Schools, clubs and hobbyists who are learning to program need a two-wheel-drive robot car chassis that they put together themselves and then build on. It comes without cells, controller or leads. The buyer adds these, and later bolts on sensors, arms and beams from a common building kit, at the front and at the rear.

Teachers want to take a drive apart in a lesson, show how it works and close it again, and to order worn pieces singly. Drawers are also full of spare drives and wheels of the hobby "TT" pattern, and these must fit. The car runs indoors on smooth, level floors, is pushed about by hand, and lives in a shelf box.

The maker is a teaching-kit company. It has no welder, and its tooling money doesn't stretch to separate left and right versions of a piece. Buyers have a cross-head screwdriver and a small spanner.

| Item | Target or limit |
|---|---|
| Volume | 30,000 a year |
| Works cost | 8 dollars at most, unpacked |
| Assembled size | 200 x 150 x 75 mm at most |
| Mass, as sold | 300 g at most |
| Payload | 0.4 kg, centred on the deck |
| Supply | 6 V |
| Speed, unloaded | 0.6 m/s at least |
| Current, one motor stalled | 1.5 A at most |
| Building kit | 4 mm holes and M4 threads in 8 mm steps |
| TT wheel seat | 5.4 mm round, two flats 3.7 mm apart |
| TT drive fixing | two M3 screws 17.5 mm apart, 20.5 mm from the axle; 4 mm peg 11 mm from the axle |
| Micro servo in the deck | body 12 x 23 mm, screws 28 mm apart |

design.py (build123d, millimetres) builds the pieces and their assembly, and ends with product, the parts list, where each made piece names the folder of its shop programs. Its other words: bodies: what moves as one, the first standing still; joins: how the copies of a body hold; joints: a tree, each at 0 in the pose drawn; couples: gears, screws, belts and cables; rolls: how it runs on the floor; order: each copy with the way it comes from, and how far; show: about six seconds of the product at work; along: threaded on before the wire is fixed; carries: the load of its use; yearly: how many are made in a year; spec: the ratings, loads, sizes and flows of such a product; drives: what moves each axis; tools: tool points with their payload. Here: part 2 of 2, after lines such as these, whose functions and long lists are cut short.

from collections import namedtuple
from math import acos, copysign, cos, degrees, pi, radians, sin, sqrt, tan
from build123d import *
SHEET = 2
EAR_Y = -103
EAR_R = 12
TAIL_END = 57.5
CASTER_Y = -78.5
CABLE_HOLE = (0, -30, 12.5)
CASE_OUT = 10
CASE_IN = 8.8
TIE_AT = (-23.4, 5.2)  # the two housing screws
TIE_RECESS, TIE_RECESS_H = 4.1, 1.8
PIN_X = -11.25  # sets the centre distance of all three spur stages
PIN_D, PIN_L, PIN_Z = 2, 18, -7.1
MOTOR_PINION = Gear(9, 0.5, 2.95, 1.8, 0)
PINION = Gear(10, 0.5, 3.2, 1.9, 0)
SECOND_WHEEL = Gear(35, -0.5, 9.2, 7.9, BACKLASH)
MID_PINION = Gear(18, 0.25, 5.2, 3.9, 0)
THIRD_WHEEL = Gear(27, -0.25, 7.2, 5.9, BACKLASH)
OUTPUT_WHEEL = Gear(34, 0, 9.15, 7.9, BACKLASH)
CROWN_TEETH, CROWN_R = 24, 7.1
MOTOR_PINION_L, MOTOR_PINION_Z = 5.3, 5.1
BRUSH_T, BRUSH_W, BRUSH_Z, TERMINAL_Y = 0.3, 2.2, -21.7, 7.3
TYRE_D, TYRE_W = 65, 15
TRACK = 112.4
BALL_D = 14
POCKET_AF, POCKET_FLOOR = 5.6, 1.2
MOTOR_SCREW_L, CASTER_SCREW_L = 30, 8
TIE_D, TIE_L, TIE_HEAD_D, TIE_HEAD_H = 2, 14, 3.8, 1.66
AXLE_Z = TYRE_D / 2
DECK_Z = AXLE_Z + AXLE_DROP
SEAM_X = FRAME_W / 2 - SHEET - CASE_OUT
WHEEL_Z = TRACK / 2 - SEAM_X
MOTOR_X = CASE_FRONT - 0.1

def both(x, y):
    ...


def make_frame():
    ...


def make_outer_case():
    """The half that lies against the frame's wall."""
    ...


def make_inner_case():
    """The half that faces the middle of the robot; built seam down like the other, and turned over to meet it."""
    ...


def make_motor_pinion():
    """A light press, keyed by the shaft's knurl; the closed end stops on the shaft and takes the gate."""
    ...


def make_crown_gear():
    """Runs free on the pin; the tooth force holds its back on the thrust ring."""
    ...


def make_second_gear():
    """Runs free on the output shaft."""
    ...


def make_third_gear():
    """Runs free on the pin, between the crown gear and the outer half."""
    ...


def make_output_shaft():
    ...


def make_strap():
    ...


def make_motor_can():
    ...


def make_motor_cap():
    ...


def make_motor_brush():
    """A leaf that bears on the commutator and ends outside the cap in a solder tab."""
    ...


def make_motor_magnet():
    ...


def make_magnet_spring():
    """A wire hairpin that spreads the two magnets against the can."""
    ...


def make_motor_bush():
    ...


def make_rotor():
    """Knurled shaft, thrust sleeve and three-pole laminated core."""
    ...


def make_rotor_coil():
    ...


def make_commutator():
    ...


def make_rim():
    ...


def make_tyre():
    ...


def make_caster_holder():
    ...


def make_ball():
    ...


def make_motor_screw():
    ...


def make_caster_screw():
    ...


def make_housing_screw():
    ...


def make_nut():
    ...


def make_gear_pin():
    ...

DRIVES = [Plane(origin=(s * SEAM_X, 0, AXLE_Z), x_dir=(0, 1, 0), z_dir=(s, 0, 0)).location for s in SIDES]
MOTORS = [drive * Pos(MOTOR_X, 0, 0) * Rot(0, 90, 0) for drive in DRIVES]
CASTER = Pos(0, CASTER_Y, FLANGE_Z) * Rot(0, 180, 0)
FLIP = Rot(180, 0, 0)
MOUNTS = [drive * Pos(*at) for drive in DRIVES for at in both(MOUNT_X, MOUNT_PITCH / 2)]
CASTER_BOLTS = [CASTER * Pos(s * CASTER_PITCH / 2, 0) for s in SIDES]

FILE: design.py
if __name__ == "__main__":
    frame, holder, ball = make_frame(), make_caster_holder(), make_ball()
    outer_case, inner_case, strap, pin = make_outer_case(), make_inner_case(), make_strap(), make_gear_pin()
    pinion, crown, second, third, shaft = make_motor_pinion(), make_crown_gear(), make_second_gear(), make_third_gear(), make_output_shaft()
    can, cap, brush, magnet, spring, bush = make_motor_can(), make_motor_cap(), make_motor_brush(), make_motor_magnet(), make_magnet_spring(), make_motor_bush()
    rotor, coil, commutator = make_rotor(), make_rotor_coil(), make_commutator()
    rim, tyre = make_rim(), make_tyre()
    motor_screw, caster_screw, housing_screw, nut = make_motor_screw(), make_caster_screw(), make_housing_screw(), make_nut()
    assembly = Compound(children=[
        Location((0, 0, DECK_Z)) * frame,  # Frame-1
        CASTER * holder,  # Caster holder-1
        Location((0, CASTER_Y, BALL_D / 2)) * ball,  # Ball-1
        *[drive * outer_case for drive in DRIVES],  # Outer case
        *[drive * FLIP * inner_case for drive in DRIVES],  # Inner case
        *[drive * strap for drive in DRIVES],  # Motor strap
        *[drive * Pos(PIN_X, 0, PIN_Z) * pin for drive in DRIVES],  # Gear pin
        *[motor * Pos(0, 0, MOTOR_PINION_Z) * pinion for motor in MOTORS],  # Motor pinion
        *[drive * Pos(PIN_X, 0, 0) * crown for drive in DRIVES],  # Crown gear
        *[drive * second for drive in DRIVES],  # Second gear
        *[drive * Pos(PIN_X, 0, 0) * third for drive in DRIVES],  # Third gear
        *[drive * shaft for drive in DRIVES],  # Output shaft
        *[motor * can for motor in MOTORS],  # Motor can
        *[motor * cap for motor in MOTORS],  # Motor cap
        *[motor * Pos(0, 0, BRUSH_Z) * Rot(turn, 0, 0) * brush for motor in MOTORS for turn in (0, 180)],  # Motor brush
        *[motor * Rot(0, 0, turn) * magnet for motor in MOTORS for turn in (0, 180)],  # Motor magnet
        *[motor * spring for motor in MOTORS],  # Magnet spring
        *[motor * bush for motor in MOTORS],  # Motor bush
        *[motor * rotor for motor in MOTORS],  # Rotor
        *[motor * Rot(0, 0, turn) * coil for motor in MOTORS for turn in (0, 120, 240)],  # Rotor coil
        *[motor * commutator for motor in MOTORS],  # Commutator
        *[drive * Pos(0, 0, WHEEL_Z) * rim for drive in DRIVES],  # Rim
        *[drive * Pos(0, 0, WHEEL_Z) * tyre for drive in DRIVES],  # Tyre
        *[drive * Pos(*at, TIE_RECESS_H - CASE_IN) * FLIP * housing_screw for drive in DRIVES for at in both(*TIE_AT)],  # Housing screw
        *[mount * Pos(0, 0, CASE_OUT + SHEET) * motor_screw for mount in MOUNTS],  # Motor screw
        *[bolt * Pos(0, 0, POCKET_FLOOR) * caster_screw for bolt in CASTER_BOLTS],  # Caster screw
        *[mount * Pos(0, 0, -CASE_IN) * FLIP * nut for mount in MOUNTS],  # Nut
        *[bolt * Pos(0, 0, -SHEET) * FLIP * nut for bolt in CASTER_BOLTS],  # Nut
    ])


# =============================== Product ===============================

MOTOR = "small brushed DC motor 130, 3 to 6 V, 10500 rpm, 1 A stalled, knurled shaft"
UNITS = [(1, "left", 1), (2, "right", -1)]  # copy number, name, side
WHEEL_RPM = 220  # without load, at 6 V
STALL_TORQUE = 0.08  # N m at the wheel, at 6 V


def copies(name, n, each=1):
    return [f"{name}-{each * (n - 1) + k + 1}" for k in range(each)]


def made(folder, material, finish, **more):
    return {"folder": folder, "material": material, "finish": finish, **more}


def motor_part(material, finish, grams):
    return {"bought": MOTOR, "material": material, "finish": finish, "grams": grams}


def m3_screw(length, grams):
    # The nut runs on freely; 0.1 N m then clamps with 170 N, which is 14 MPa at most on the plastic
    return {"bought": f"cross-recess round head machine screw M3x{length}, zinc plated",
            "material": "steel", "finish": "zinc steel", "grams": grams,
            "threads": [{"male": True, "d": 3, "pitch": 0.5, "from": [0, 0, 0], "to": [0, 0, -length]}]}


def rotor_copies(n):
    return [f"Rotor-{n}", f"Commutator-{n}", *copies("Rotor coil", n, 3)]


def stator_copies(n):
    return [f"Motor can-{n}", f"Motor cap-{n}", f"Motor bush-{n}", f"Magnet spring-{n}", *copies("Motor magnet", n, 2), *copies("Motor brush", n, 2)]


def hinge(name, at, axis):
    return {"name": name, "type": "hinge", "on": "frame", "moves": name, "at": at, "axis": axis}


def drive_steps(n, side, s):
    out, back = [s, 0, 0], [-s, 0, 0]
    return [
        {"group": f"{side} motor", "steps": [{"put": stator_copies(n) + rotor_copies(n)}, {"put": [f"Motor pinion-{n}"], "from": [0, 1, 0], "travel": 8}]},
        # Built up in the outer half, all from one side: each gear goes onto an axle that stands already
        {"group": f"{side} gearmotor", "steps": [
            {"put": [f"Outer case-{n}"]},
            {"put": [f"Gear pin-{n}"], "from": back, "travel": 15},
            {"put": [f"Output shaft-{n}"], "from": back, "travel": 22},
            {"put": [f"Third gear-{n}"], "from": back, "travel": 30},
            {"put": [f"Second gear-{n}"], "from": back, "travel": 25},
            {"put": [f"@{side} motor"], "from": back, "travel": 30},
            {"put": [f"Crown gear-{n}"], "from": back, "travel": 25},
            {"put": [f"Inner case-{n}"], "from": back, "travel": 25},  # teeth, pin, thrust ring and both bores are greased first
            {"put": copies("Housing screw", n, 2), "from": back, "travel": 16},
            {"put": [f"Motor strap-{n}"], "from": [0, -1, 0], "travel": 32}]},
        {"put": [f"@{side} gearmotor"], "path": [[-10 * s, 0, 0], [0, -7, 0], [0, 0, -50]]},
        {"put": copies("Motor screw", n, 2), "from": out, "travel": 35},
        {"put": copies("Nut", n, 2), "from": back, "travel": 12},
        {"group": f"{side} wheel", "steps": [{"put": [f"Rim-{n}"]}, {"put": [f"Tyre-{n}"], "from": out, "travel": 18}]},
        {"put": [f"@{side} wheel"], "from": out, "travel": 15},  # with the shaft's inner end backed up, so that the housing takes no thrust
    ]


# Electrics: the kit is sold without supply, driver, switch or leads. Each motor ends in its two solder tabs, which
# the buyer wires through the deck's round hole to one channel of an H-bridge: 3 to 6 V, 0.1 A idle and 1 A stalled
# a motor, so 2 A from the cells, whose fuse and switch are the buyer's too. There is no brake, encoder or sensor.
product = {
    "name": "2WD aluminium robot car chassis",
    "yearly": 30000,
    "pieces": {
        "Frame": made("frame", "aluminium 5052-H32", "#e5322d anodised"),
        "Outer case": made("outer_case", "ABS", "#f7e02c plastic"),
        "Inner case": made("inner_case", "ABS", "#f7e02c plastic"),
        "Motor strap": made("motor_strap", "TPU", "clear"),
        "Motor pinion": made("motor_pinion", "PA6", "white plastic"),
        "Crown gear": made("crown_gear", "acetal (POM)", "white plastic"),
        "Second gear": made("second_gear", "acetal (POM)", "white plastic"),
        "Third gear": made("third_gear", "acetal (POM)", "white plastic"),
        "Output shaft": made("output_shaft", "acetal (POM)", "white plastic"),
        "Rim": made("rim", "ABS", "white plastic"),
        "Tyre": made("tyre", "rubber NR", "black rubber"),
        "Caster holder": made("caster_holder", "PA6", "white plastic"),
        "Motor can": motor_part("steel", "zinc steel", 5.2),
        "Motor cap": motor_part("nylon", "black plastic", 1.1),
        "Motor brush": motor_part("phosphor bronze", "copper", 0.08),
        "Motor magnet": motor_part("ferrite", "dark grey plastic", 2.2),
        "Magnet spring": motor_part("spring steel", "steel", 0.1),
        "Motor bush": motor_part("bronze", "bronze", 0.25),
        "Rotor": motor_part("steel", "steel", 4.8),
        "Rotor coil": motor_part("copper", "copper", 0.6),
        "Commutator": motor_part("copper", "copper", 0.25),
        "Ball": {"bought": f"BALL {BALL_D}", "finish": "chrome"},
        "Gear pin": {"bought": f"ISO2338 {PIN_D}x{PIN_L}"},
        "Housing screw": {"bought": f"TAPPING {TIE_D}x{TIE_L}"},
        "Motor screw": m3_screw(MOTOR_SCREW_L, 1.6),
        "Caster screw": m3_screw(CASTER_SCREW_L, 0.6),
        "Nut": {"bought": "ISO4032 M3"},
    },
    "bodies": {
        "frame": ["Frame-1"],
        "caster ball": ["Ball-1"],
        **{name: members for n, side, s in UNITS for name, members in {
            f"{side} wheel": [f"Output shaft-{n}", f"Rim-{n}", f"Tyre-{n}"],
            f"{side} third gear": [f"Third gear-{n}"],
            f"{side} second gear": [f"Second gear-{n}"],
            f"{side} crown gear": [f"Crown gear-{n}"],
            f"{side} rotor": [*rotor_copies(n), f"Motor pinion-{n}"]}.items()},
    },
    "joins": [["Ball-1", "Caster holder-1", "snap"]] + [join for n, side, s in UNITS for join in (
        [f"Motor pinion-{n}", f"Rotor-{n}", "press"],
        [f"Gear pin-{n}", f"Outer case-{n}", "press"],
        [f"Rim-{n}", f"Output shaft-{n}", "press"],
        [f"Tyre-{n}", f"Rim-{n}", "press"],  # stretched over the rim's ridge, and held by its own tension
        [f"Motor strap-{n}", f"Outer case-{n}", "snap"],
        [f"Motor strap-{n}", f"Inner case-{n}", "snap"])],
    "joints": [
        *[joint for n, side, s in UNITS for joint in (
            hinge(f"{side} wheel", [s * SEAM_X, 0, AXLE_Z], [1, 0, 0]),
            hinge(f"{side} third gear", [s * SEAM_X, PIN_X, AXLE_Z], [1, 0, 0]),
            hinge(f"{side} second gear", [s * SEAM_X, 0, AXLE_Z], [1, 0, 0]),
            hinge(f"{side} crown gear", [s * SEAM_X, PIN_X, AXLE_Z], [1, 0, 0]),
            hinge(f"{side} rotor", [s * SEAM_X, MOTOR_X, AXLE_Z], [0, 1, 0]))],
        # The ball turns without end about every axis
        {"name": "caster ball", "type": "ball", "on": "frame", "moves": "caster ball", "at": [0, CASTER_Y, BALL_D / 2], "axis": [1, 0, 0], "range": [-180, 180]},
    ],
    "couples": [couple for n, side, s in UNITS for couple in (
        {"follows": f"{side} third gear", "drive": f"{side} wheel", "ratio": -OUTPUT_WHEEL.teeth / PINION.teeth, "between": [f"Third gear-{n}", f"Output shaft-{n}"]},
        {"follows": f"{side} second gear", "drive": f"{side} third gear", "ratio": -THIRD_WHEEL.teeth / MID_PINION.teeth, "between": [f"Second gear-{n}", f"Third gear-{n}"]},
        {"follows": f"{side} crown gear", "drive": f"{side} second gear", "ratio": -SECOND_WHEEL.teeth / PINION.teeth, "between": [f"Crown gear-{n}", f"Second gear-{n}"]},
        {"follows": f"{side} rotor", "drive": f"{side} crown gear", "ratio": -s * CROWN_TEETH / MOTOR_PINION.teeth, "between": [f"Motor pinion-{n}", f"Crown gear-{n}"]})],
    "drives": [{"joint": f"{side} wheel", "by": [f"Motor can-{n}", f"Rotor-{n}"], "rated": STALL_TORQUE / 4, "peak": STALL_TORQUE, "speed": 6 * WHEEL_RPM}
               for n, side, s in UNITS],
    "rolls": {"along": [0, -1, 0], "wheels": [[f"{side} wheel", f"Tyre-{n}"] for n, side, s in UNITS] + [["caster ball.turn", "Ball-1"]]},
    "tools": [{"on": "Frame-1", "at": [0, CABLE_HOLE[1], DECK_Z], "payload_kg": 0.4}],
    "carries": [{"on": ["Frame-1"], "newtons": 4}],
    "order": [
        {"put": ["Frame-1"]},
        {"group": "caster", "steps": [{"put": ["Caster holder-1"]}, {"put": ["Ball-1"], "from": [0, 0, -1], "travel": 15}]},
        {"put": ["@caster"], "from": [0, 0, -1], "travel": 10},
        {"put": ["Caster screw-1", "Caster screw-2"], "from": [0, 0, -1], "travel": 25},
        {"put": ["Nut-5", "Nut-6"], "path": [[0, 0, 6], [0, 15, 0], [0, 0, -30]]},
        *[step for unit in UNITS for step in drive_steps(*unit)],
    ],
    "show": [
        {"move": {"roll": 300}, "seconds": 2.5},
        {"move": {"roll": -100}, "seconds": 2.5},
        {"move": {"roll": 0}, "seconds": 1},
    ],
    "spec": {"size": [TRACK + TYRE_W, TAIL_END - EAR_Y + EAR_R, TYRE_D], "grams": 245, "volts": 6},
}
